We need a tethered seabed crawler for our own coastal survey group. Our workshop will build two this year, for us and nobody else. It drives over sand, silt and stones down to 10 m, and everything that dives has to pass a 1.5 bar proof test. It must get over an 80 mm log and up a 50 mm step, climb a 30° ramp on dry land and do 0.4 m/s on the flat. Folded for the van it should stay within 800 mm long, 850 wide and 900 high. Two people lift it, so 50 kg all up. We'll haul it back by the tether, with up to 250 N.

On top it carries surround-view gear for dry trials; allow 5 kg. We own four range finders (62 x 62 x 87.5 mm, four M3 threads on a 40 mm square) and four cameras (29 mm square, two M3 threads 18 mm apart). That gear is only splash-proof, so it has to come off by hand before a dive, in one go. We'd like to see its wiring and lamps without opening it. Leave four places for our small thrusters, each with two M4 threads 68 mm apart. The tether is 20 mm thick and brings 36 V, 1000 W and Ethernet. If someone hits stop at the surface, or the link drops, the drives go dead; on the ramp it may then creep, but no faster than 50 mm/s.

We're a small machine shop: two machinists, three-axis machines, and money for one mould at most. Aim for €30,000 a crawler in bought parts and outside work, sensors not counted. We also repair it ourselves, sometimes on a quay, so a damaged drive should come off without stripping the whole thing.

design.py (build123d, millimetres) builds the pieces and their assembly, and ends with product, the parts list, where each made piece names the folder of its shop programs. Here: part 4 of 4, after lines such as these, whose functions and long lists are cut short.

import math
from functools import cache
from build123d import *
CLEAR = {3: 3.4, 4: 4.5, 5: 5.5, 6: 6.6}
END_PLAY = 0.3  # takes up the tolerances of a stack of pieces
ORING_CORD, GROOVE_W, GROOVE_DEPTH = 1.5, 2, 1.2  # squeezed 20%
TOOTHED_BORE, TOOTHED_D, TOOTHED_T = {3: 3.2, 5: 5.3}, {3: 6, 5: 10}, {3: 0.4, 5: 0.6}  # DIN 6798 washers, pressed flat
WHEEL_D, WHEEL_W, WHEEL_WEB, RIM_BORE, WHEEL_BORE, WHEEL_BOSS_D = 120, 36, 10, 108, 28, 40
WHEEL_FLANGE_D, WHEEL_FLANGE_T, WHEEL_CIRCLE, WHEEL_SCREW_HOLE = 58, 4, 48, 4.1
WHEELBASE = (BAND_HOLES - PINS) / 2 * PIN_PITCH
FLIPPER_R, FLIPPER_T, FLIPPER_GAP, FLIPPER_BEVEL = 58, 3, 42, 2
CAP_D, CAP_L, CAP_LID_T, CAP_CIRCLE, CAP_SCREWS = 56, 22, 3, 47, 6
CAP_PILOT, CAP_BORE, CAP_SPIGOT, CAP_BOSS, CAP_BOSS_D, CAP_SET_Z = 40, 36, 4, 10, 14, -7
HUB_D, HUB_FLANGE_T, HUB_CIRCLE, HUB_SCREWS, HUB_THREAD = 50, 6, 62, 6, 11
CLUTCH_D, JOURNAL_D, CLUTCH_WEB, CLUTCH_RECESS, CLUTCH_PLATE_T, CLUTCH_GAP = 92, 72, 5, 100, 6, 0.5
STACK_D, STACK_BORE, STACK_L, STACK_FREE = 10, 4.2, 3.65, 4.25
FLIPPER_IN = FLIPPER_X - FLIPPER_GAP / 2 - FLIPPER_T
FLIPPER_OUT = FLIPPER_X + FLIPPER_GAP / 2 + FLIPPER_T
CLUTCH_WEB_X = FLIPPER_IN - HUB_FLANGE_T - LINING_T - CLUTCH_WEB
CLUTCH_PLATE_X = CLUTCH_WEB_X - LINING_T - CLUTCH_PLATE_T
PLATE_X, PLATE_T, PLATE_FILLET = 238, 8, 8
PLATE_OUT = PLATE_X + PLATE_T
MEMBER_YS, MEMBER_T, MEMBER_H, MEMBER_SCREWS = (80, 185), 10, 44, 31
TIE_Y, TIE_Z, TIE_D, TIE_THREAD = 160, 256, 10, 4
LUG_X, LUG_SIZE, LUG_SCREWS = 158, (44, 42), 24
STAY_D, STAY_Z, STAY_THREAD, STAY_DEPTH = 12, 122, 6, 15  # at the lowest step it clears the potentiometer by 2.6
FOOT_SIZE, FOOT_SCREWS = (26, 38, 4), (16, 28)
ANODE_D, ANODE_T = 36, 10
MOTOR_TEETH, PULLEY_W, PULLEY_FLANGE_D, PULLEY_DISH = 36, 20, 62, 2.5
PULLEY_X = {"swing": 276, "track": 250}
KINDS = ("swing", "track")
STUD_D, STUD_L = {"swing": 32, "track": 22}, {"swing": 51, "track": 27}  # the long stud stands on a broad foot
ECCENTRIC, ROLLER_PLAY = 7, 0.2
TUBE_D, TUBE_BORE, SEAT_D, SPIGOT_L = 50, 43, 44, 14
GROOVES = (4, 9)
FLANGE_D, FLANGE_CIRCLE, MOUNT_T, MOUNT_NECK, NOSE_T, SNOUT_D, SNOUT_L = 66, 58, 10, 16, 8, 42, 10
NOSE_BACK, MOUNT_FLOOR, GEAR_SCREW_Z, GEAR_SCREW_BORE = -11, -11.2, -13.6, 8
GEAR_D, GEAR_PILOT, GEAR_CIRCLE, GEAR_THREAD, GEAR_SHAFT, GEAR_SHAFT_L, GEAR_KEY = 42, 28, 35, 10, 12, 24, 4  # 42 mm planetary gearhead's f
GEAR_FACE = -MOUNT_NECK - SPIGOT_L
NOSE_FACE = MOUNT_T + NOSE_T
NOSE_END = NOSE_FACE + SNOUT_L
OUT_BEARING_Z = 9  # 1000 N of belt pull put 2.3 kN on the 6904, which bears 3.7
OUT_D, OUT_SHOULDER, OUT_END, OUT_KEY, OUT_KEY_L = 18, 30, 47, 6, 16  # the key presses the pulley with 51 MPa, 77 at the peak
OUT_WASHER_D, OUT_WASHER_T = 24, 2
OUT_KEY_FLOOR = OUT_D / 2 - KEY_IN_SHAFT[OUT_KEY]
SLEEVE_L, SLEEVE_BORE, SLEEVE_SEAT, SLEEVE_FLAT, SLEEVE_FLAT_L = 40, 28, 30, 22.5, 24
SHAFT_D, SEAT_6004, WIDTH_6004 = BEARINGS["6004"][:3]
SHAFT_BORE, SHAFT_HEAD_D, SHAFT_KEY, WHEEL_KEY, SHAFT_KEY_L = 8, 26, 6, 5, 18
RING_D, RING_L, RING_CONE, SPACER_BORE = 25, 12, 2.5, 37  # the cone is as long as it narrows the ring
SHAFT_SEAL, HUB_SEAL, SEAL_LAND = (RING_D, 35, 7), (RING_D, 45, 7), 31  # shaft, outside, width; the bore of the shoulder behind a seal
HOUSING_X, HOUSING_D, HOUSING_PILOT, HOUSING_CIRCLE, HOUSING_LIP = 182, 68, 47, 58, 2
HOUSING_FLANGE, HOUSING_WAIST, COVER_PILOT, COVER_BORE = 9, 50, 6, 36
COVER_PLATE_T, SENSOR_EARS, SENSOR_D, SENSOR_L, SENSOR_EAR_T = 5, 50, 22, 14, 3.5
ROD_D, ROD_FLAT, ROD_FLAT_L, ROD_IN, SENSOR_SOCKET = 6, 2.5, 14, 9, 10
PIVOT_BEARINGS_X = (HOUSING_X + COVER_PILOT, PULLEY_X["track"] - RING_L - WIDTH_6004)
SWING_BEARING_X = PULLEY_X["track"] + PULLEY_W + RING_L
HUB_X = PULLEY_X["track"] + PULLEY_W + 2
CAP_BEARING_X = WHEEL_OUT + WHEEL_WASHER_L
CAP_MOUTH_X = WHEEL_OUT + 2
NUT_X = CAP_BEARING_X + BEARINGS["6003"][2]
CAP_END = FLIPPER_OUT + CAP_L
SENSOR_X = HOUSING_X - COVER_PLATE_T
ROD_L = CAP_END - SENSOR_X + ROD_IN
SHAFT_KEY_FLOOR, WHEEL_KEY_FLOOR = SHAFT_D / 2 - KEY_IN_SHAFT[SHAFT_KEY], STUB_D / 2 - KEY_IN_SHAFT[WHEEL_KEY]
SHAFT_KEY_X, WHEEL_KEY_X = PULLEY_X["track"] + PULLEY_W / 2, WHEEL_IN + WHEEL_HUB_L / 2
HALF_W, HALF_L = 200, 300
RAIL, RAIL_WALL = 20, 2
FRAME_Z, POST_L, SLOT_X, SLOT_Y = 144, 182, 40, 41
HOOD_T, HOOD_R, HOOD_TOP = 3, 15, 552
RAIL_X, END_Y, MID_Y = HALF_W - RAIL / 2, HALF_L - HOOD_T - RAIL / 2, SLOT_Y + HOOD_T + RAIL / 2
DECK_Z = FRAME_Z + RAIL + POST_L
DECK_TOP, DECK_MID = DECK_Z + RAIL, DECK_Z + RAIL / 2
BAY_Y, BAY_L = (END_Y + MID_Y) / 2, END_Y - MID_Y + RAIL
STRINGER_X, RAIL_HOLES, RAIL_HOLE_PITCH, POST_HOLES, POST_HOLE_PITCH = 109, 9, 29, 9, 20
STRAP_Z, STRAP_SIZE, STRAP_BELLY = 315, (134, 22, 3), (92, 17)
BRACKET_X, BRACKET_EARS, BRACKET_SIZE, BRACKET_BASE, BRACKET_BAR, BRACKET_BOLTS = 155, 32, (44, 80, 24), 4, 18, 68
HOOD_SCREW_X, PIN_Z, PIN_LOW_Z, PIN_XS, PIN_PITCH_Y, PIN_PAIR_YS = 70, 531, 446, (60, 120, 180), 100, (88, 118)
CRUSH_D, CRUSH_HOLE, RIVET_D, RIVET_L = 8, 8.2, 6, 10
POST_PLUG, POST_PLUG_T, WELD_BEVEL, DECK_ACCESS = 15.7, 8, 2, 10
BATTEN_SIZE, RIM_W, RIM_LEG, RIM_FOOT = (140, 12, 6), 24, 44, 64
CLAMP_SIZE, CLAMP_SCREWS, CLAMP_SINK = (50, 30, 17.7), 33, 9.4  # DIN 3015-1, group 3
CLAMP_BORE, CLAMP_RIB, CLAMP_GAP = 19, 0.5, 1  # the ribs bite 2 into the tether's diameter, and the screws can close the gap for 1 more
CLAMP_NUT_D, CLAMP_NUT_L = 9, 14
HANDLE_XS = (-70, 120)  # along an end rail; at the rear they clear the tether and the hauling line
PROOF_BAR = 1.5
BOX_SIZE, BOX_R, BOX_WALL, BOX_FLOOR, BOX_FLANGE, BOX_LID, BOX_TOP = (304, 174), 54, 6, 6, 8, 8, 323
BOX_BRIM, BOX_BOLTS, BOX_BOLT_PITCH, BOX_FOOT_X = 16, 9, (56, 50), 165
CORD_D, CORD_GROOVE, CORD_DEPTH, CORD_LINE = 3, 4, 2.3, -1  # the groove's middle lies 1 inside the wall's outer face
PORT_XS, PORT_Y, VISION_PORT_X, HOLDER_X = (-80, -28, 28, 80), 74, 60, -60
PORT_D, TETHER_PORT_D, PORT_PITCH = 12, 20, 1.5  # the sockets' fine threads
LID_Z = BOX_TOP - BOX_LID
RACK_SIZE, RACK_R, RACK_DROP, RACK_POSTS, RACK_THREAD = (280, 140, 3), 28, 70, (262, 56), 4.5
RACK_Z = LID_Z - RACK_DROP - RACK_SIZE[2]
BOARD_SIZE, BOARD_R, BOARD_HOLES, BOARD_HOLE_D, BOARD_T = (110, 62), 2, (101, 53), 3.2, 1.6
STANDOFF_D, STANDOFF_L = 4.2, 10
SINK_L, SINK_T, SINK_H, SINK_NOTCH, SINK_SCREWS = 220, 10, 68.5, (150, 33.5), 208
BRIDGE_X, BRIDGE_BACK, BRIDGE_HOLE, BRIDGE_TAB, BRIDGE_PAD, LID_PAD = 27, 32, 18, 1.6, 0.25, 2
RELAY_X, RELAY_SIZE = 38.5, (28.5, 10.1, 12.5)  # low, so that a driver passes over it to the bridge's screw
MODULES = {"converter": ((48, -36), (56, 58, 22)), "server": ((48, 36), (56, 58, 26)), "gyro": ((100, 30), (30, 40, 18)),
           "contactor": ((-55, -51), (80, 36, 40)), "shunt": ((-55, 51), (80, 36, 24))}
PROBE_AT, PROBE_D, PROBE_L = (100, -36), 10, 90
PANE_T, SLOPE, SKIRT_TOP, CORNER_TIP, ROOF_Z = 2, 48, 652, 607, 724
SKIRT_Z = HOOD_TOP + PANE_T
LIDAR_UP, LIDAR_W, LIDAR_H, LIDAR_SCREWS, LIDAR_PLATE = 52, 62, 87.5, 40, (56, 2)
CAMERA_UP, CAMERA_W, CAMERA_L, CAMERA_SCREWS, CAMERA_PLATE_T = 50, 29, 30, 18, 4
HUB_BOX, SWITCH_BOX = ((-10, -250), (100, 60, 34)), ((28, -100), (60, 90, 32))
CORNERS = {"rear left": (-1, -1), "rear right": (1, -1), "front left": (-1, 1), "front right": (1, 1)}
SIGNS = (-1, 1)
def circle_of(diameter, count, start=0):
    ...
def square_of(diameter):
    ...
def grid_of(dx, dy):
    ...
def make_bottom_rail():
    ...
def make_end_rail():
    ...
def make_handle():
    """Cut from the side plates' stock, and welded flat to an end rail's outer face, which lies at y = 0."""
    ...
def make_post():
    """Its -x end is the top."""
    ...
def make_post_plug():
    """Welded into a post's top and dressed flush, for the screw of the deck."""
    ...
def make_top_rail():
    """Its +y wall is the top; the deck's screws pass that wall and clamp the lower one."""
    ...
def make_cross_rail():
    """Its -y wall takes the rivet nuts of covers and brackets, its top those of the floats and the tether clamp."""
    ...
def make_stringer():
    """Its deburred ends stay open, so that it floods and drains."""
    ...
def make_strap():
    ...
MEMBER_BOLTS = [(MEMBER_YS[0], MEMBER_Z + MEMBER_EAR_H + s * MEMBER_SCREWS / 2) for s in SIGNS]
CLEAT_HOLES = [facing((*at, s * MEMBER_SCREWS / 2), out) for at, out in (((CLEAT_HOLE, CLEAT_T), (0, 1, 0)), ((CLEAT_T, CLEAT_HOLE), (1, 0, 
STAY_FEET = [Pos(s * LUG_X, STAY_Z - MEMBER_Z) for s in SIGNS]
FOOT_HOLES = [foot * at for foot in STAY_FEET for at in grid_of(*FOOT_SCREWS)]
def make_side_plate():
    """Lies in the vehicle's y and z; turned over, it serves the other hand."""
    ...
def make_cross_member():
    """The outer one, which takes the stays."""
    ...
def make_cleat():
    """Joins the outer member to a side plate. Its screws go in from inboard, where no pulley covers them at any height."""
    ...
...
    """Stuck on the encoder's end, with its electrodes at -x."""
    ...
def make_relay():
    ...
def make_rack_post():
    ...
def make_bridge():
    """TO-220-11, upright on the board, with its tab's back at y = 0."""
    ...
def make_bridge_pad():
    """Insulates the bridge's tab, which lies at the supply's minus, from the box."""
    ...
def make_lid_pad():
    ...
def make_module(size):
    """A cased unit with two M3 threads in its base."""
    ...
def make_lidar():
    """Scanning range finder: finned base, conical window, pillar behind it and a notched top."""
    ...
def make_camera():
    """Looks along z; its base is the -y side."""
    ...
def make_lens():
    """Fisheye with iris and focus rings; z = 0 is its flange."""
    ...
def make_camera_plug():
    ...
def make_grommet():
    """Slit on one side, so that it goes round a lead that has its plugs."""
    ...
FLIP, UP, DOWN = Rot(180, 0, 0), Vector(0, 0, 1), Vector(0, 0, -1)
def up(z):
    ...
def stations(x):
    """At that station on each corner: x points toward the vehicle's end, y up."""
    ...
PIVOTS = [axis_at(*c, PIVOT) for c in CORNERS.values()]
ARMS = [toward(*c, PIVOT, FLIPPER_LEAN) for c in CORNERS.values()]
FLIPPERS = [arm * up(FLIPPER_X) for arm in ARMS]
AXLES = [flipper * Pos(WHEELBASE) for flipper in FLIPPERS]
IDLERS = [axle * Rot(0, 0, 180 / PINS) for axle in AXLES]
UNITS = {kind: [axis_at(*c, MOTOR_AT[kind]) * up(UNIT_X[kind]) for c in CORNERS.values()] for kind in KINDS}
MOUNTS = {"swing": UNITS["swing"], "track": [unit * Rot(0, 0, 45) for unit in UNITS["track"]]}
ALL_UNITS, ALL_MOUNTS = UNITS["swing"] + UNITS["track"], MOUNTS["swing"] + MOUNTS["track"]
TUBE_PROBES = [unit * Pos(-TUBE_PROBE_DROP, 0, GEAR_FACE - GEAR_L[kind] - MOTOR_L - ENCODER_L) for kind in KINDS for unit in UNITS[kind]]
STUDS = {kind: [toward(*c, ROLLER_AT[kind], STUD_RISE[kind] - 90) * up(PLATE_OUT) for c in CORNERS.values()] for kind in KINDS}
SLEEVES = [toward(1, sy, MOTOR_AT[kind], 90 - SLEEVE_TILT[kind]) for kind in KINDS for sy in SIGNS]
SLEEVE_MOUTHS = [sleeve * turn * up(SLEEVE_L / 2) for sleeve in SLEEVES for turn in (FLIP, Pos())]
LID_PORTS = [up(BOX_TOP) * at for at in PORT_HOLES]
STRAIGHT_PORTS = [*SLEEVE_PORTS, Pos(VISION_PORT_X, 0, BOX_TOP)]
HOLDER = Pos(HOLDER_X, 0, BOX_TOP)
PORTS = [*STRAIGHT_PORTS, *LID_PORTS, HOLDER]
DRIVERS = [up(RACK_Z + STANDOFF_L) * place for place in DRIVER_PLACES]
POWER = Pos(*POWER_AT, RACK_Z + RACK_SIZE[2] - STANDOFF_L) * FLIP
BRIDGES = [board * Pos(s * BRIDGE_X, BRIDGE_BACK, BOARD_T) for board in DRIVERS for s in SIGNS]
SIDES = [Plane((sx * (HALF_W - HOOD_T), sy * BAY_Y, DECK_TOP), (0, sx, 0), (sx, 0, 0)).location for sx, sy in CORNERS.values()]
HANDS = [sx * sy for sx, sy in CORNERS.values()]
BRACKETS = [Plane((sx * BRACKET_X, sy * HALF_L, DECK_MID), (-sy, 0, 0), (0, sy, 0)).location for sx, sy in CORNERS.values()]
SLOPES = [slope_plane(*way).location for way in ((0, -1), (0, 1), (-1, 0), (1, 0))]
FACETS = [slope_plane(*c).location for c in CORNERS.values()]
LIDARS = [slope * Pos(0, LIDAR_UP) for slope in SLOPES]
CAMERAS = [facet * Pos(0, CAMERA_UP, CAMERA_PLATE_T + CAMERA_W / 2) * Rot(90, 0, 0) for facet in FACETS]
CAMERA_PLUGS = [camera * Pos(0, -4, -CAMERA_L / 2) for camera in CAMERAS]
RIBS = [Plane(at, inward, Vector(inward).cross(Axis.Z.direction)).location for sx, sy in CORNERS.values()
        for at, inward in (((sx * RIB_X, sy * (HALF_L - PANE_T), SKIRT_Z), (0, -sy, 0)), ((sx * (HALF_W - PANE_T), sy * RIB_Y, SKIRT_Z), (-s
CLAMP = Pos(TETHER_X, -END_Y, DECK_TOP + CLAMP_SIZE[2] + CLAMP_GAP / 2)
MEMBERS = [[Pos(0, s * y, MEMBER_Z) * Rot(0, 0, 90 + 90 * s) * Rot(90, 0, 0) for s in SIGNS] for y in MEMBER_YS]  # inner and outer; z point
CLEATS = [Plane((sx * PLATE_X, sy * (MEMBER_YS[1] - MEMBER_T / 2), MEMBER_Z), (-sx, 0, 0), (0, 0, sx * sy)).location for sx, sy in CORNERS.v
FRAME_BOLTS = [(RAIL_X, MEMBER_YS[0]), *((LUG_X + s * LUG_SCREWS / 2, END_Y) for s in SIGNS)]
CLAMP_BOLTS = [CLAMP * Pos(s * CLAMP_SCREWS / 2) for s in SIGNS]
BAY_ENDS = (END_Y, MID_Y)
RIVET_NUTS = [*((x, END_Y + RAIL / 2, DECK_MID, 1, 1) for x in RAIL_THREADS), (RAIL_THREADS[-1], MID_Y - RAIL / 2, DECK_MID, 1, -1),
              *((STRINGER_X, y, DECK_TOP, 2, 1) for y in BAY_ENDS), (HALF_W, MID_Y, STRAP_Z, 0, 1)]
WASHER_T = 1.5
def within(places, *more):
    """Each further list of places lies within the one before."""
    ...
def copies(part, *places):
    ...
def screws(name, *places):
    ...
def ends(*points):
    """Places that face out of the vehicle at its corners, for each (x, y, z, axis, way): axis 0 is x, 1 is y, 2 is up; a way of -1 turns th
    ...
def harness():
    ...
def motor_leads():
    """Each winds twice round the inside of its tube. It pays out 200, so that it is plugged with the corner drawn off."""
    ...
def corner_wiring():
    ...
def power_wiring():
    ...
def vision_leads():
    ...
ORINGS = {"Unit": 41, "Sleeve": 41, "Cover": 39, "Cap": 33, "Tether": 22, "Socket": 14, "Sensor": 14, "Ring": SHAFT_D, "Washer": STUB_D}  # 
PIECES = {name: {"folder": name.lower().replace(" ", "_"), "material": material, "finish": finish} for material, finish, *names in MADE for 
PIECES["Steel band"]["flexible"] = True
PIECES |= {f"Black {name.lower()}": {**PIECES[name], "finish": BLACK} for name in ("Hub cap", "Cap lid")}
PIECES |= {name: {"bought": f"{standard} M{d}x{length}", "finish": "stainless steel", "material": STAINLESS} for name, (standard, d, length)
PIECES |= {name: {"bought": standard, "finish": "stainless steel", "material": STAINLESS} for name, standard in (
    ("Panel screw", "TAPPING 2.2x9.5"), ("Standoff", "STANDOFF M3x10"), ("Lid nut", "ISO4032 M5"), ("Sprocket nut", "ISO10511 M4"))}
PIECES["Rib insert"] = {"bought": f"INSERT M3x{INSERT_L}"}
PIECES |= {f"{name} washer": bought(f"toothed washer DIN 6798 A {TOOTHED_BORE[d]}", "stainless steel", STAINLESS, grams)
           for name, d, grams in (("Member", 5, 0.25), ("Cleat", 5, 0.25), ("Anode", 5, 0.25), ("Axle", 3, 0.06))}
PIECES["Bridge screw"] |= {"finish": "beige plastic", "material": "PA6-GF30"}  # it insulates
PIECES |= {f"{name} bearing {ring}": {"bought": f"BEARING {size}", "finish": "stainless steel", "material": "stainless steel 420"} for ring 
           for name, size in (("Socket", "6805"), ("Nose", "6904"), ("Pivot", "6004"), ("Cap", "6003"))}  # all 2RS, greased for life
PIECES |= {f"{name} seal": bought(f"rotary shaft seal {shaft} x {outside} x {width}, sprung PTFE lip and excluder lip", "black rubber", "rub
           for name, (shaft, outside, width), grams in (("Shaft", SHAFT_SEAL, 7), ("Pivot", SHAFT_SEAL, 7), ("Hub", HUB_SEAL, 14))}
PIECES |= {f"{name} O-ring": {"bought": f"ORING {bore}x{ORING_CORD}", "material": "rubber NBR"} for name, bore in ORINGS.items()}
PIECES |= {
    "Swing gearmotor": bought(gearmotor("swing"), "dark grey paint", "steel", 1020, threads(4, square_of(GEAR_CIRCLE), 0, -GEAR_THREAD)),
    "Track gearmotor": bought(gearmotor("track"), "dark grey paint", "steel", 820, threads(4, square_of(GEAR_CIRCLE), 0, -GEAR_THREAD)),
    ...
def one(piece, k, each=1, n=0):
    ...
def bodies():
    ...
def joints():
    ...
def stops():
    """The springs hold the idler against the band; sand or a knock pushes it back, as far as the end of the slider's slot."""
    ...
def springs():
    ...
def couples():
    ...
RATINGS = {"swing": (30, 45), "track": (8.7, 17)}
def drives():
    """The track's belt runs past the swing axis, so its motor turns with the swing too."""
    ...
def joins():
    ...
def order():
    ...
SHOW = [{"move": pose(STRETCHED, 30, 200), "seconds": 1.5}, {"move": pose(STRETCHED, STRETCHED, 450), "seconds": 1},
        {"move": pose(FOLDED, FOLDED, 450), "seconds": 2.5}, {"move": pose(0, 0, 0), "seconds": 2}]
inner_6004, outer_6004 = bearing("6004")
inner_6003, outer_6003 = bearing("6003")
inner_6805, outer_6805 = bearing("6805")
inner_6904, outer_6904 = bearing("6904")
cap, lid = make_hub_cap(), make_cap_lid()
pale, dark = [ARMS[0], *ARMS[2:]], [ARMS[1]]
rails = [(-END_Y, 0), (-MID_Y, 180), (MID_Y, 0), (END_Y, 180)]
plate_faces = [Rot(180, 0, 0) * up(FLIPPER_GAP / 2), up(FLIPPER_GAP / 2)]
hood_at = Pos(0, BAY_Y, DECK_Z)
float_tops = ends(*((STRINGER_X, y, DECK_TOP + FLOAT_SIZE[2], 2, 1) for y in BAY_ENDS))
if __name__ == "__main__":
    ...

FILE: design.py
    pivot_seals = [up(x - SHAFT_SEAL[2]) for x in (PLATE_OUT + HOUSING_LIP, FLIPPER_IN + FLIPPER_T)] + [up(CAP_MOUTH_X + SHAFT_SEAL[2]) * FLIP]
    ring_backs = [up(PULLEY_X["track"] - RING_L), up(SWING_BEARING_X) * FLIP, up(SWING_BEARING_X + WIDTH_6004)]
    nose_rings, washer_back = [unit * up(RING_Z) for unit in ALL_UNITS], up(CAP_BEARING_X) * FLIP
    inner_groove, outer_groove = ([up(s * (SLEEVE_L / 2 + SPIGOT_L - z)) for s in SIGNS] for z in GROOVES)
    member_bolts = ends(*((PLATE_OUT, y, z, 0, 1) for y, z in MEMBER_BOLTS))
    side_pins = [side * Pos(hand * y, z - DECK_TOP, HOOD_T) for side, hand in zip(SIDES, HANDS) for y, z in SIDE_PINS[hand]]
    member_face, pulley_face = [up(MEMBER_T / 2)], OUT_SHOULDER + PULLEY_W - PULLEY_DISH
    about = [Rot(0, 0, 0), Rot(0, 0, 180)]
    assembly = Compound(children=[
        *copies(make_bottom_rail(), [Pos(s * RAIL_X, 0, FRAME_Z + RAIL / 2) * Rot(0, 0, -90 * s) for s in SIGNS]),  # Bottom rail
        *copies(make_end_rail(), [Pos(0, s * END_Y, FRAME_Z + RAIL / 2) * Rot(0, 0, 90 - 90 * s) for s in SIGNS]),  # End rail
        *copies(make_handle(), [Pos(0, s * END_Y, FRAME_Z + RAIL / 2) * Rot(0, 0, 90 - 90 * s) for s in SIGNS], [Pos(x, RAIL / 2, -PLATE_T / 2) for x in HANDLE_XS]),  # Handle
        *copies(make_post(), [Pos(sx * RAIL_X, sy * y, DECK_Z - POST_L / 2) * Rot(0, 90, 0) for sx, sy in CORNERS.values() for y in BAY_ENDS]),  # Post
        *copies(make_post_plug(), ends(*((RAIL_X, y, DECK_Z - POST_PLUG_T, 2, 1) for y in BAY_ENDS))),  # Post plug
        *screws("Deck screw", ends(*((RAIL_X, y, DECK_Z + RAIL_WALL, 2, 1) for y in BAY_ENDS))),  # Deck screw
        *copies(make_top_rail(), [Plane((sx * RAIL_X, sy * BAY_Y, DECK_MID), (0, 1, 0), (1, 0, 0)).location for sx, sy in CORNERS.values()]),  # Top rail
        *copies(make_cross_rail(), [Pos(0, y, DECK_MID) * Rot(0, 0, turn) for y, turn in rails]),  # Cross rail
        *copies(make_stringer(), [Pos(s * STRINGER_X, 0, DECK_Z - RAIL / 2) * Rot(0, 0, 90) for s in SIGNS]),  # Stringer
        *copies(make_strap(), [Plane((s * HALF_W, 0, STRAP_Z), (0, s, 0), (s, 0, 0)).location for s in SIGNS]),  # Strap
        *screws("Strap screw", ends((HALF_W + STRAP_SIZE[2], MID_Y, STRAP_Z, 0, 1))),  # Strap screw
        *copies(bush(4, RIVET_D, RIVET_L), ends(*RIVET_NUTS), [FLIP]),  # Rivet nut

        *copies(make_side_plate(), stations(PLATE_X + PLATE_T / 2)),  # Side plate
        *copies(make_inner_member(), MEMBERS[0]),  # Inner member
        *copies(bush(CLEAR[5], ANODE_D, ANODE_T), MEMBERS[0], member_face, STAY_FEET),  # Anode
        *screws("Anode screw", MEMBERS[0], member_face, STAY_FEET, [up(ANODE_T)]),  # Anode screw
        *copies(make_cross_member(), MEMBERS[1]),  # Cross member
        *copies(make_stay_foot(), MEMBERS[1], member_face, STAY_FEET),  # Stay foot
        *screws("Foot screw", MEMBERS[1], member_face, FOOT_HOLES, [up(FOOT_SIZE[2])]),  # Foot screw
        *copies(toothed_washer(5), member_bolts),  # Member washer
        *screws("Member screw", member_bolts, [up(TOOTHED_T[5])]),  # Member screw
        *copies(make_cleat(), CLEATS),  # Cleat
        *copies(toothed_washer(5), CLEATS, CLEAT_HOLES),  # Cleat washer
        *screws("Cleat screw", CLEATS, CLEAT_HOLES, [up(TOOTHED_T[5])]),  # Cleat screw
        *copies(make_tie_rod(), [Pos(0, s * TIE_Y, TIE_Z) * Rot(0, 90, 0) for s in SIGNS]),  # Tie rod
        *screws("Tie screw", ends((PLATE_OUT, TIE_Y, TIE_Z, 0, 1))),  # Tie screw
        *copies(make_frame_lug(), [Pos(sx * LUG_X, sy * END_Y, FRAME_Z) * Rot(90, 0, 0) for sx, sy in CORNERS.values()]),  # Frame lug
        *copies(make_stay(), ends((LUG_X, END_Y - RAIL / 2 - STAY_L / 2, STAY_Z, 1, 1))),  # Stay
        *screws("Lug screw", ends((LUG_X, END_Y + RAIL / 2, STAY_Z, 1, 1))),  # Lug screw
        *screws("Stay screw", ends((LUG_X, MEMBER_YS[1] - MEMBER_T / 2, STAY_Z, 1, -1))),  # Stay screw
        *copies(bush(5.3, CRUSH_D, RAIL - RAIL_WALL), ends(*((x, y, FRAME_Z + RAIL_WALL, 2, 1) for x, y in FRAME_BOLTS))),  # Crush sleeve
        *screws("Frame screw", ends(*((x, y, FRAME_Z + RAIL, 2, 1) for x, y in FRAME_BOLTS))),  # Frame screw

        *copies(make_motor_mount(), ALL_MOUNTS),  # Motor mount
        *copies(make_gearmotor("swing"), MOUNTS["swing"], [up(GEAR_FACE)]),  # Swing gearmotor
        *copies(make_gearmotor("track"), MOUNTS["track"], [up(GEAR_FACE)]),  # Track gearmotor
        *copies(make_gearmotor_shaft(), UNITS["swing"], [up(GEAR_FACE)]),  # Swing gearmotor shaft
        *copies(make_gearmotor_shaft(), UNITS["track"], [up(GEAR_FACE)]),  # Track gearmotor shaft
        *screws("Gearhead screw", ALL_MOUNTS, [up(GEAR_SCREW_Z)], square_of(GEAR_CIRCLE)),  # Gearhead screw
        *copies(make_nose(), ALL_UNITS),  # Nose
        *copies(make_output_shaft(), ALL_UNITS),  # Output shaft
        *copies(inner_6805, ALL_UNITS, [up(NOSE_BACK)]),  # Socket bearing inner
        *copies(outer_6805, ALL_UNITS, [up(NOSE_BACK)]),  # Socket bearing outer
        *copies(inner_6904, ALL_UNITS, [up(OUT_BEARING_Z)]),  # Nose bearing inner
        *copies(outer_6904, ALL_UNITS, [up(OUT_BEARING_Z)]),  # Nose bearing outer
        *copies(lip_seal(*SHAFT_SEAL), ALL_UNITS, [up(NOSE_END - SHAFT_SEAL[2])]),  # Shaft seal
        *copies(make_oring(ORINGS["Unit"]), ALL_UNITS, [up(GEAR_FACE + GROOVES[1]), up(GROOVES[0])]),  # Unit O-ring
        *copies(make_oring(ORINGS["Unit"]), within(ALL_UNITS, [up(GEAR_FACE + GROOVES[0])]) + within(SLEEVES, inner_groove)),  # Bonding O-ring
        *copies(make_tube_probe(), TUBE_PROBES),  # Tube probe
        *copies(make_swing_tube(), UNITS["swing"], [up(-MOUNT_NECK) * FLIP]),  # Swing tube
        *copies(make_track_tube(), UNITS["track"], [up(-MOUNT_NECK) * FLIP]),  # Track tube
        *copies(make_middle_sleeve(), SLEEVES),  # Middle sleeve
        *copies(make_oring(ORINGS["Sleeve"]), SLEEVES, outer_groove),  # Sleeve O-ring
        *copies(make_motor_socket(), SLEEVE_MOUTHS),  # Motor socket
        *copies(make_motor_plug(), SLEEVE_MOUTHS),  # Motor plug
        *screws("Swing flange screw", UNITS["swing"], [up(NOSE_FACE)], square_of(FLANGE_CIRCLE)),  # Swing flange screw
        *screws("Track flange screw", UNITS["track"], [up(NOSE_FACE + PLATE_T)], square_of(FLANGE_CIRCLE)),  # Track flange screw
        *copies(make_pulley_key(), ALL_UNITS, [Pos(OUT_KEY_FLOOR, 0, OUT_END)]),  # Pulley key
        *copies(make_motor_pulley(), ALL_UNITS, [up(OUT_SHOULDER)]),  # Motor pulley
        *copies(bush(4.3, OUT_WASHER_D, OUT_WASHER_T), ALL_UNITS, [up(pulley_face)]),  # Pulley washer
        *screws("Pulley screw", ALL_UNITS, [up(pulley_face + OUT_WASHER_T)]),  # Pulley screw
        *copies(make_belt("swing"), stations(PULLEY_X["swing"] + PULLEY_W / 2)),  # Swing belt
        *copies(make_belt("track"), stations(PULLEY_X["track"] + PULLEY_W / 2)),  # Track belt
        *copies(make_swing_stud(), STUDS["swing"]),  # Swing stud
        *copies(make_track_stud(), STUDS["track"]),  # Track stud
        *copies(make_swing_roller(), STUDS["swing"], [up(END_PLAY / 2 + ROLLER_L["swing"]) * FLIP]),  # Swing roller
        *copies(make_track_roller(), STUDS["track"], [up(END_PLAY / 2)]),  # Track roller
        *screws("Swing stud screw", STUDS["swing"], [Pos(ECCENTRIC, 0, STUD_L["swing"] - 0.1)]),  # Swing stud screw
        *screws("Track stud screw", STUDS["track"], [Pos(ECCENTRIC, 0, STUD_L["track"] - 0.1)]),  # Track stud screw

        *copies(make_pivot_housing(), PIVOTS, [up(HOUSING_X)]),  # Pivot housing
        *copies(make_pivot_cover(), PIVOTS, [up(HOUSING_X)]),  # Pivot cover
        *copies(make_oring(ORINGS["Cover"]), PIVOTS, [up(HOUSING_X + COVER_PILOT / 2)]),  # Cover O-ring
        *copies(lip_seal(*SHAFT_SEAL), PIVOTS, pivot_seals),  # Pivot seal
        *copies(lip_seal(*HUB_SEAL), PIVOTS, [up(HUB_X + HUB_SEAL[2]) * FLIP]),  # Hub seal
        *screws("Housing screw", PIVOTS, [up(SENSOR_X) * FLIP], square_of(HOUSING_CIRCLE)),  # Housing screw
        *copies(inner_6004, PIVOTS, [up(x) for x in (*PIVOT_BEARINGS_X, SWING_BEARING_X)]),  # Pivot bearing inner
        *copies(outer_6004, PIVOTS, [up(x) for x in (*PIVOT_BEARINGS_X, SWING_BEARING_X)]),  # Pivot bearing outer
        *copies(make_bearing_spacer(), PIVOTS, [up(PIVOT_BEARINGS_X[0] + WIDTH_6004)]),  # Bearing spacer
        *copies(make_track_shaft(), ARMS, [up(HOUSING_X)]),  # Track shaft
        *copies(make_shaft_sleeve(), PIVOTS, [up(PIVOT_BEARINGS_X[0] + WIDTH_6004)]),  # Shaft sleeve
        *copies(make_hub_sleeve(), PIVOTS, ring_backs[2:]),  # Hub sleeve
        *copies(make_shaft_ring(), within(PIVOTS, ring_backs[:2]) + nose_rings),  # Shaft ring
        *copies(make_oring(ORINGS["Ring"]), within(PIVOTS, ring_backs) + nose_rings, [up(GROOVE_W / 2)]),  # Ring O-ring
        *copies(key(SHAFT_KEY, SHAFT_KEY_L), ARMS, [Pos(SHAFT_KEY_FLOOR, 0, SHAFT_KEY_X)]),  # Shaft key
        *copies(key(WHEEL_KEY, SHAFT_KEY_L), ARMS, [Pos(WHEEL_KEY_FLOOR, 0, WHEEL_KEY_X)]),  # Wheel key
        *copies(make_track_pulley(), ARMS, [up(PULLEY_X["track"])]),  # Track pulley
        *copies(make_wheel_washer(), PIVOTS, [washer_back]),  # Wheel washer
        *copies(make_oring(ORINGS["Washer"]), PIVOTS, [washer_back * up(GROOVE_W / 2)]),  # Washer O-ring
        *copies(inner_6003, PIVOTS, [up(CAP_BEARING_X)]),  # Cap bearing inner
        *copies(outer_6003, PIVOTS, [up(CAP_BEARING_X)]),  # Cap bearing outer
        *copies(make_lock_nut(), PIVOTS, [up(NUT_X)]),  # Shaft nut
        *copies(make_sensor_rod(), ARMS, [up(CAP_END - ROD_L)]),  # Sensor rod
        *copies(make_potentiometer(), PIVOTS, [up(SENSOR_X)]),  # Potentiometer
        *copies(make_potentiometer_rotor(), ARMS, [up(SENSOR_X)]),  # Potentiometer rotor
        *copies(make_oring(ORINGS["Sensor"]), PIVOTS, [up(SENSOR_X - FACE_GROOVE / 2)]),  # Sensor O-ring
        *screws("Sensor screw", PIVOTS, [up(SENSOR_X - SENSOR_EAR_T) * FLIP], circle_of(SENSOR_EARS, 2)),  # Sensor screw

        *copies(make_swing_hub(), ARMS, [up(HUB_X)]),  # Swing hub
        *copies(make_swing_pulley(), ARMS, [up(PULLEY_X["swing"])]),  # Swing pulley
        *copies(make_clutch_lining(), ARMS, [up(CLUTCH_WEB_X), up(CLUTCH_WEB_X + CLUTCH_WEB) * FLIP]),  # Clutch lining
        *copies(make_clutch_plate(), ARMS, [up(CLUTCH_PLATE_X)]),  # Clutch plate
        *copies(bush(STACK_BORE, STACK_D, STACK_L), ARMS, [up(CLUTCH_PLATE_X - STACK_L)], CLUTCH_SCREWS),  # Clutch spring
        *screws("Clutch screw", ARMS, [up(CLUTCH_PLATE_X - STACK_L)], CLUTCH_SCREWS, [FLIP]),  # Clutch screw
        *screws("Hub screw", ARMS, [up(FLIPPER_IN + FLIPPER_T)], circle_of(HUB_CIRCLE, HUB_SCREWS)),  # Hub screw
        *copies(make_inner_plate(), FLIPPERS, plate_faces[:1]),  # Inner plate
        *copies(make_outer_plate(), FLIPPERS, plate_faces[1:]),  # Outer plate
        *copies(make_guide_block(), FLIPPERS, [Pos(WHEELBASE / 2)], about),  # Guide block
        *copies(make_idler_axle(), AXLES),  # Idler axle
        *copies(make_idler_spring(), AXLES, SPRING_SEATS),  # Idler spring
        *copies(make_idler_slider(), AXLES),  # Idler slider
        *copies(make_flipper_anode(), FLIPPERS, plate_faces[:1], [FLIPPER_ANODE_AT]),  # Flipper anode
        *copies(toothed_washer(5), FLIPPERS, plate_faces[:1], [FLIPPER_ANODE_AT * up(FLIPPER_T)]),  # Anode washer

        *screws("Flipper anode screw", FLIPPERS, plate_faces[:1], [FLIPPER_ANODE_AT * up(FLIPPER_T + TOOTHED_T[5])]),  # Flipper anode screw
        *screws("Plate screw", FLIPPERS, plate_faces, [up(FLIPPER_T)], BLOCK_SCREWS),  # Plate screw
        *copies(toothed_washer(3), FLIPPERS, plate_faces, [up(FLIPPER_T)], AXLE_SCREWS),  # Axle washer
        *screws("Axle screw", FLIPPERS, plate_faces, [up(FLIPPER_T + TOOTHED_T[3])], AXLE_SCREWS),  # Axle screw
        *copies(make_wheel_hub(), FLIPPERS),  # Wheel hub
        *screws("Wheel screw", FLIPPERS, [up(WHEEL_WEB / 2)], square_of(WHEEL_CIRCLE)),  # Wheel screw
        *copies(make_drive_wheel(), FLIPPERS, [FLIP, Pos()]),  # Drive wheel
        *copies(make_idler_wheel(), IDLERS, [FLIP, Pos()]),  # Idler wheel
        *copies(make_sprocket(), FLIPPERS + IDLERS),  # Sprocket
        *screws("Sprocket screw", FLIPPERS + IDLERS, [up(WHEEL_WEB / 2)], SPROCKET_BOLTS),  # Sprocket screw
        *copies(make_sprocket_nut(), FLIPPERS + IDLERS, [up(-WHEEL_WEB / 2)], SPROCKET_BOLTS, [FLIP]),  # Sprocket nut
        *copies(make_idler_bush(), IDLERS, [FLIP * up(IDLER_HUB_L / 2), up(IDLER_HUB_L / 2)]),  # Idler bush
        *copies(make_steel_band(), FLIPPERS),  # Steel band
        *copies(make_track(), FLIPPERS),  # Track
        *copies(cap, pale, [up(FLIPPER_OUT)]),  # Hub cap
        *copies(cap, dark, [up(FLIPPER_OUT)]),  # Black hub cap
        *copies(lid, pale, [up(CAP_END)]),  # Cap lid
        *copies(lid, dark, [up(CAP_END)]),  # Black cap lid
        *copies(make_oring(ORINGS["Cap"]), PIVOTS, [up(CAP_END - CAP_SPIGOT / 2)]),  # Cap O-ring
        *screws("Cap screw", ARMS, [up(CAP_END + CAP_LID_T)], circle_of(CAP_CIRCLE, CAP_SCREWS)),  # Cap screw
        *screws("Rod screw", ARMS, [Pos(ROD_FLAT + 4, 0, CAP_END + CAP_SET_Z) * Rot(0, 90, 0)]),  # Rod screw

        up(FRAME_Z) * make_box_floor(),  # Box floor-1
        up(WALL_Z) * make_box_wall(),  # Box wall-1
        up(LID_Z - BOX_FLANGE) * make_box_flange(),  # Box flange-1
        up(LID_Z) * make_box_lid(),  # Box lid-1
        up(LID_Z - CORD_DEPTH) * make_lid_oring(),  # Lid O-ring-1
        *screws("Lid screw", [up(BOX_TOP)], LID_BOLTS),  # Lid screw
        *copies(make_lid_nut(), [up(LID_Z - BOX_FLANGE)], LID_BOLTS, [FLIP]),  # Lid nut
        *screws("Box screw", ends((BOX_FOOT_X, MEMBER_YS[0], WALL_Z, 2, 1))),  # Box screw
        *copies(make_socket(PORT_D), PORTS[:-1]),  # Socket
        HOLDER * make_socket(PORT_D),  # Blanking holder-1
        *copies(make_oring(ORINGS["Socket"]), PORTS, [up(FACE_GROOVE / 2)]),  # Socket O-ring
        *copies(make_plug(PORT_D), STRAIGHT_PORTS),  # Plug
        *copies(make_angled_plug(), LID_PORTS),  # Angled plug
        HOLDER * make_plug(PORT_D, BLANK_L),  # Blanking plug-1
        up(BOX_TOP) * make_socket(TETHER_PORT_D),  # Tether socket-1
        up(BOX_TOP + FACE_GROOVE / 2) * make_oring(ORINGS["Tether"]),  # Tether O-ring-1
        up(BOX_TOP) * make_plug(TETHER_PORT_D),  # Tether plug-1
        *copies(make_clamp_half(), [CLAMP * FLIP, CLAMP]),  # Tether clamp
        *copies(bush(6, CLAMP_NUT_D, CLAMP_NUT_L), CLAMP_BOLTS, [FLIP * up(CLAMP_GAP / 2 + CLAMP_SIZE[2])]),  # Clamp nut
        *screws("Clamp screw", CLAMP_BOLTS, [up(CLAMP_GAP / 2 + CLAMP_SIZE[2] - CLAMP_SINK)]),  # Clamp screw
        up(RACK_Z) * make_rack(),  # Rack-1
        *copies(make_rack_post(), [up(LID_Z)], grid_of(*RACK_POSTS)),  # Rack post
        *screws("Rack screw", [up(RACK_Z) * FLIP], grid_of(*RACK_POSTS)),  # Rack screw
        up(RACK_Z + RACK_SIZE[2]) * Rot(90, 0, 0) * make_heat_bar(),  # Heat bar-1
        *copies(make_lid_pad(), [Pos(s * (SINK_L + SINK_NOTCH[0]) / 4, 0, RACK_Z + RACK_SIZE[2] + SINK_H) for s in SIGNS]),  # Lid pad
        *screws("Heat bar screw", [Pos(s * SINK_SCREWS / 2, 0, RACK_Z) * FLIP for s in SIGNS]),  # Heat bar screw
        *copies(bush(3, STANDOFF_D, STANDOFF_L), [*DRIVERS, POWER], [up(-STANDOFF_L)], grid_of(*BOARD_HOLES)),  # Standoff
        *copies(make_driver_board(), DRIVERS),  # Driver board
        POWER * make_power_board(),  # Power board-1
        *screws("Board screw", [*DRIVERS, POWER], [up(BOARD_T)], grid_of(*BOARD_HOLES)),  # Board screw
        *copies(make_bridge(), BRIDGES),  # Bridge
        *copies(make_relay(), DRIVERS, [Pos(s * RELAY_X, 0, BOARD_T) for s in SIGNS]),  # Relay
        *copies(make_bridge_pad(), BRIDGES, [Pos(0, BRIDGE_PAD, BRIDGE_HOLE) * Rot(90, 0, 0)]),  # Bridge pad
        *screws("Bridge screw", BRIDGES, [Pos(0, -BRIDGE_TAB, BRIDGE_HOLE) * Rot(90, 0, 0)]),  # Bridge screw
        Pos(*MODULES["converter"][0], RACK_Z) * FLIP * make_module(MODULES["converter"][1]),  # Converter-1
        Pos(*MODULES["server"][0], RACK_Z) * FLIP * make_module(MODULES["server"][1]),  # Serial server-1
        Pos(*MODULES["gyro"][0], RACK_Z) * FLIP * make_module(MODULES["gyro"][1]),  # Gyro-1
        Pos(*MODULES["contactor"][0], RACK_Z) * FLIP * make_module(MODULES["contactor"][1]),  # Contactor-1
        Pos(*MODULES["shunt"][0], RACK_Z) * FLIP * make_module(MODULES["shunt"][1]),  # Shunt regulator-1
        Pos(*PROBE_AT, RACK_Z) * FLIP * make_leak_probe(),  # Leak probe-1
        *screws("Module screw", [up(RACK_Z + RACK_SIZE[2])], MODULE_HOLES),  # Module screw

        *copies(make_hood(), about[::-1], [hood_at]),  # Hood
        *copies(make_mirrored_hood(), about[::-1], [hood_at]),  # Mirrored hood
        *copies(make_cover_side(), SIDES[::3]),  # Cover side
        *copies(make_mirrored_cover_side(), SIDES[1:3]),  # Mirrored cover side
        *copies(make_cover_rim(), [side * (up(-BATTEN_SIZE[2]) if hand > 0 else Rot(0, 180, 0)) for side, hand in zip(SIDES, HANDS)]),  # Cover rim
        *copies(make_batten(), [Plane((sx * PIN_XS[1], sy * (HALF_L - HOOD_T), PIN_Z), (1, 0, 0), (0, -sy, 0)).location for sx, sy in CORNERS.values()]),  # Batten
        *copies(make_tapping_screw(), ends(*((x, HALF_L, PIN_Z, 1, 1) for x in PIN_XS)) + side_pins),  # Panel screw
        *copies(make_float(), [Pos(sx * STRINGER_X, sy * BAY_Y, DECK_TOP) for sx, sy in CORNERS.values()]),  # Float
        *copies(bush(4.3, 16, WASHER_T), float_tops),  # Float washer
        *screws("Float screw", float_tops, [up(WASHER_T)]),  # Float screw
        *screws("Cover screw", ends((HOOD_SCREW_X, HALF_L, DECK_MID, 1, 1), (BRACKET_X + BRACKET_EARS / 2, SLOT_Y, DECK_MID, 1, -1))),  # Cover screw
        *copies(make_thruster_bracket(), BRACKETS),  # Thruster bracket
        *screws("Bracket screw", BRACKETS, [Pos(s * BRACKET_EARS / 2, 0, BRACKET_BASE) for s in SIGNS]),  # Bracket screw
        *screws("Thruster screw", BRACKETS, [Pos(0, s * BRACKET_BOLTS / 2, BRACKET_SIZE[2]) for s in SIGNS]),  # Thruster screw

        up(HOOD_TOP) * make_canopy_floor(),  # Canopy floor-1
        *copies(make_end_wall(), [wall_plane(0, s).location for s in SIGNS]),  # End wall
        *copies(make_side_wall(), [wall_plane(s, 0).location for s in SIGNS]),  # Side wall
        *copies(make_end_slope(), SLOPES[:2]),  # End slope
        *copies(make_side_slope(), SLOPES[2:]),  # Side slope
        *copies(make_corner_facet(), FACETS),  # Corner facet
        ROOF.location * make_roof(),  # Roof-1
        *copies(make_rib(), RIBS),  # Rib
        *copies(make_rib_insert(), RIBS, RIB_HOLES),  # Rib insert
        *screws("Floor screw", ends(*((x, y, HOOD_TOP, 2, -1) for x, y in FLOOR_RIB_SCREWS))),  # Floor screw
        *copies(make_thumb_screw(), ends((*THUMB_SCREW, HOOD_TOP - HOOD_T, 2, -1))),  # Canopy screw
        *copies(make_grommet(), [*(ROOF.location * at for at in ROOF_PORTS), Pos(VISION_PORT_X, 0, SKIRT_Z)]),  # Grommet
        *copies(make_lidar(), LIDARS),  # Range finder
        *copies(make_lidar_plate(), LIDARS, [FLIP * up(PANE_T)]),  # Lidar plate
        *screws("Lidar screw", LIDARS, [FLIP * up(PANE_T + LIDAR_PLATE[1])], grid_of(LIDAR_SCREWS, LIDAR_SCREWS)),  # Lidar screw
        *copies(make_camera_plate(), FACETS, [Pos(0, CAMERA_UP)]),  # Camera plate
        *copies(make_camera(), CAMERAS),  # Camera
        *copies(make_lens(), CAMERAS, [up(CAMERA_L / 2 + 6)]),  # Lens
        *copies(make_camera_plug(), CAMERA_PLUGS),  # Camera plug
        *screws("Camera screw", FACETS, CAMERA_HOLES, [FLIP * up(PANE_T)]),  # Camera screw
        Pos(*HUB_BOX[0], SKIRT_Z) * make_module(HUB_BOX[1]),  # Camera hub-1
        Pos(*SWITCH_BOX[0], SKIRT_Z) * make_module(SWITCH_BOX[1]),  # Network switch-1
        *screws("Unit screw", FLOOR_BOX_SCREWS, [up(HOOD_TOP) * FLIP]),  # Unit screw
    ])

    product = {
        "name": "Four-flipper seabed crawler with surround view",
        "yearly": 2,
        "pieces": PIECES,
        "bodies": bodies(),
        "joins": joins(),
        "joints": joints(),
        "stops": stops(),
        "springs": springs(),
        "couples": couples(),
        "drives": drives(),
        "rolls": {"along": [0, 1, 0], "wheels": [[f"{corner} track", one("Track", k)] for k, corner in enumerate(CORNERS)]},
        "tools": [{"on": "Canopy floor-1", "at": [0, 0, SKIRT_Z], "payload_kg": 5}],
        # Rails, all from the surface through the tether, its plug and two cores of 4 mm2:
        #   36 V, 27 A at most -> power board (30 A fuse) -> contactor -> four driver boards, each behind a 10 A fuse.
        #   Each board caps what its two motors draw from the supply at 6 A, and serves the swing first.
        #   36 V, 0.1 A ahead of the contactor, behind a 1 A fuse -> serial server, which gives gyro and leak probe their 5 V.
        #   36 V, 0.3 A ahead of the contactor, behind a 1 A fuse -> stop loop -> the coils of the contactor and of eight motor relays, two in series.
        #   36 V, 2.4 A ahead of the contactor, behind a 5 A fuse -> isolated converter -> 12 V, 8.3 A: the vision unit and nothing else,
        #   which takes 62 W of those 100, and 78 while its four range finders start.
        #   5 V, 0.5 A from each driver board's step-down: its controller, two encoders, two tube probes and a potentiometer.
        # 36 V gives the 48 V windings their 4500 rpm under load. The shunt regulator takes their braking power and holds the rail under 42 V.
        # The box and the frame are insulated from every rail.
        # On the power board the leads of tether, contactor, converter, server and stop loop each fit only their own plug, and no coil's lead fits a live one.
        # The tether's Ethernet goes to the serial server, and on by RS-485 to each driver board, at the board's only four-way plug.
        # Each gearmotor (3 A, 6 A peak) has one bridge of its corner's board; the wires of motor, encoder and tube probe run through its plug, the middle
        # sleeve's socket, two pins for each motor lead, and the 7 mm cable of its tube to the lid. The sockets of swing and track are coded apart.
        # A corner's two encoders give 19 200 edges a second at full speed, one for each 0.05 mm of track.
        # A wet tube probe stops its corner and is reported at the surface.
        # Each potentiometer has a 4 mm cable to the same board. There are no fans and no friction brakes.
        # The latching stop button at the surface opens the stop loop. The contactor then cuts all eight bridges, and each motor's relay
        # parts it from its bridge and shorts it, as it does when power or link is lost: on 30 degrees the crawler creeps at 20 mm/s.
        # Cameras go to the white hub, range finders to the switch, and both through the orange trunk to the serial server and up the tether.
        "cables": harness() + motor_leads() + corner_wiring() + power_wiring() + vision_leads(),
        "order": order(),
        "show": SHOW,
        "spec": {"grams": 49800, "volts": 36, "watts": 1000,
                 "loads": [*({"joint": f"rear left {kind}", "newton_metres": RATINGS[kind][0]} for kind in KINDS),
                           {"in": "Box wall-1", "bar": PROOF_BAR},
                           {"on": "Tether clamp-1", "newtons": 250, "way": [0, -1, 0]}]},  # its weight in water, hauled by the tether
    }
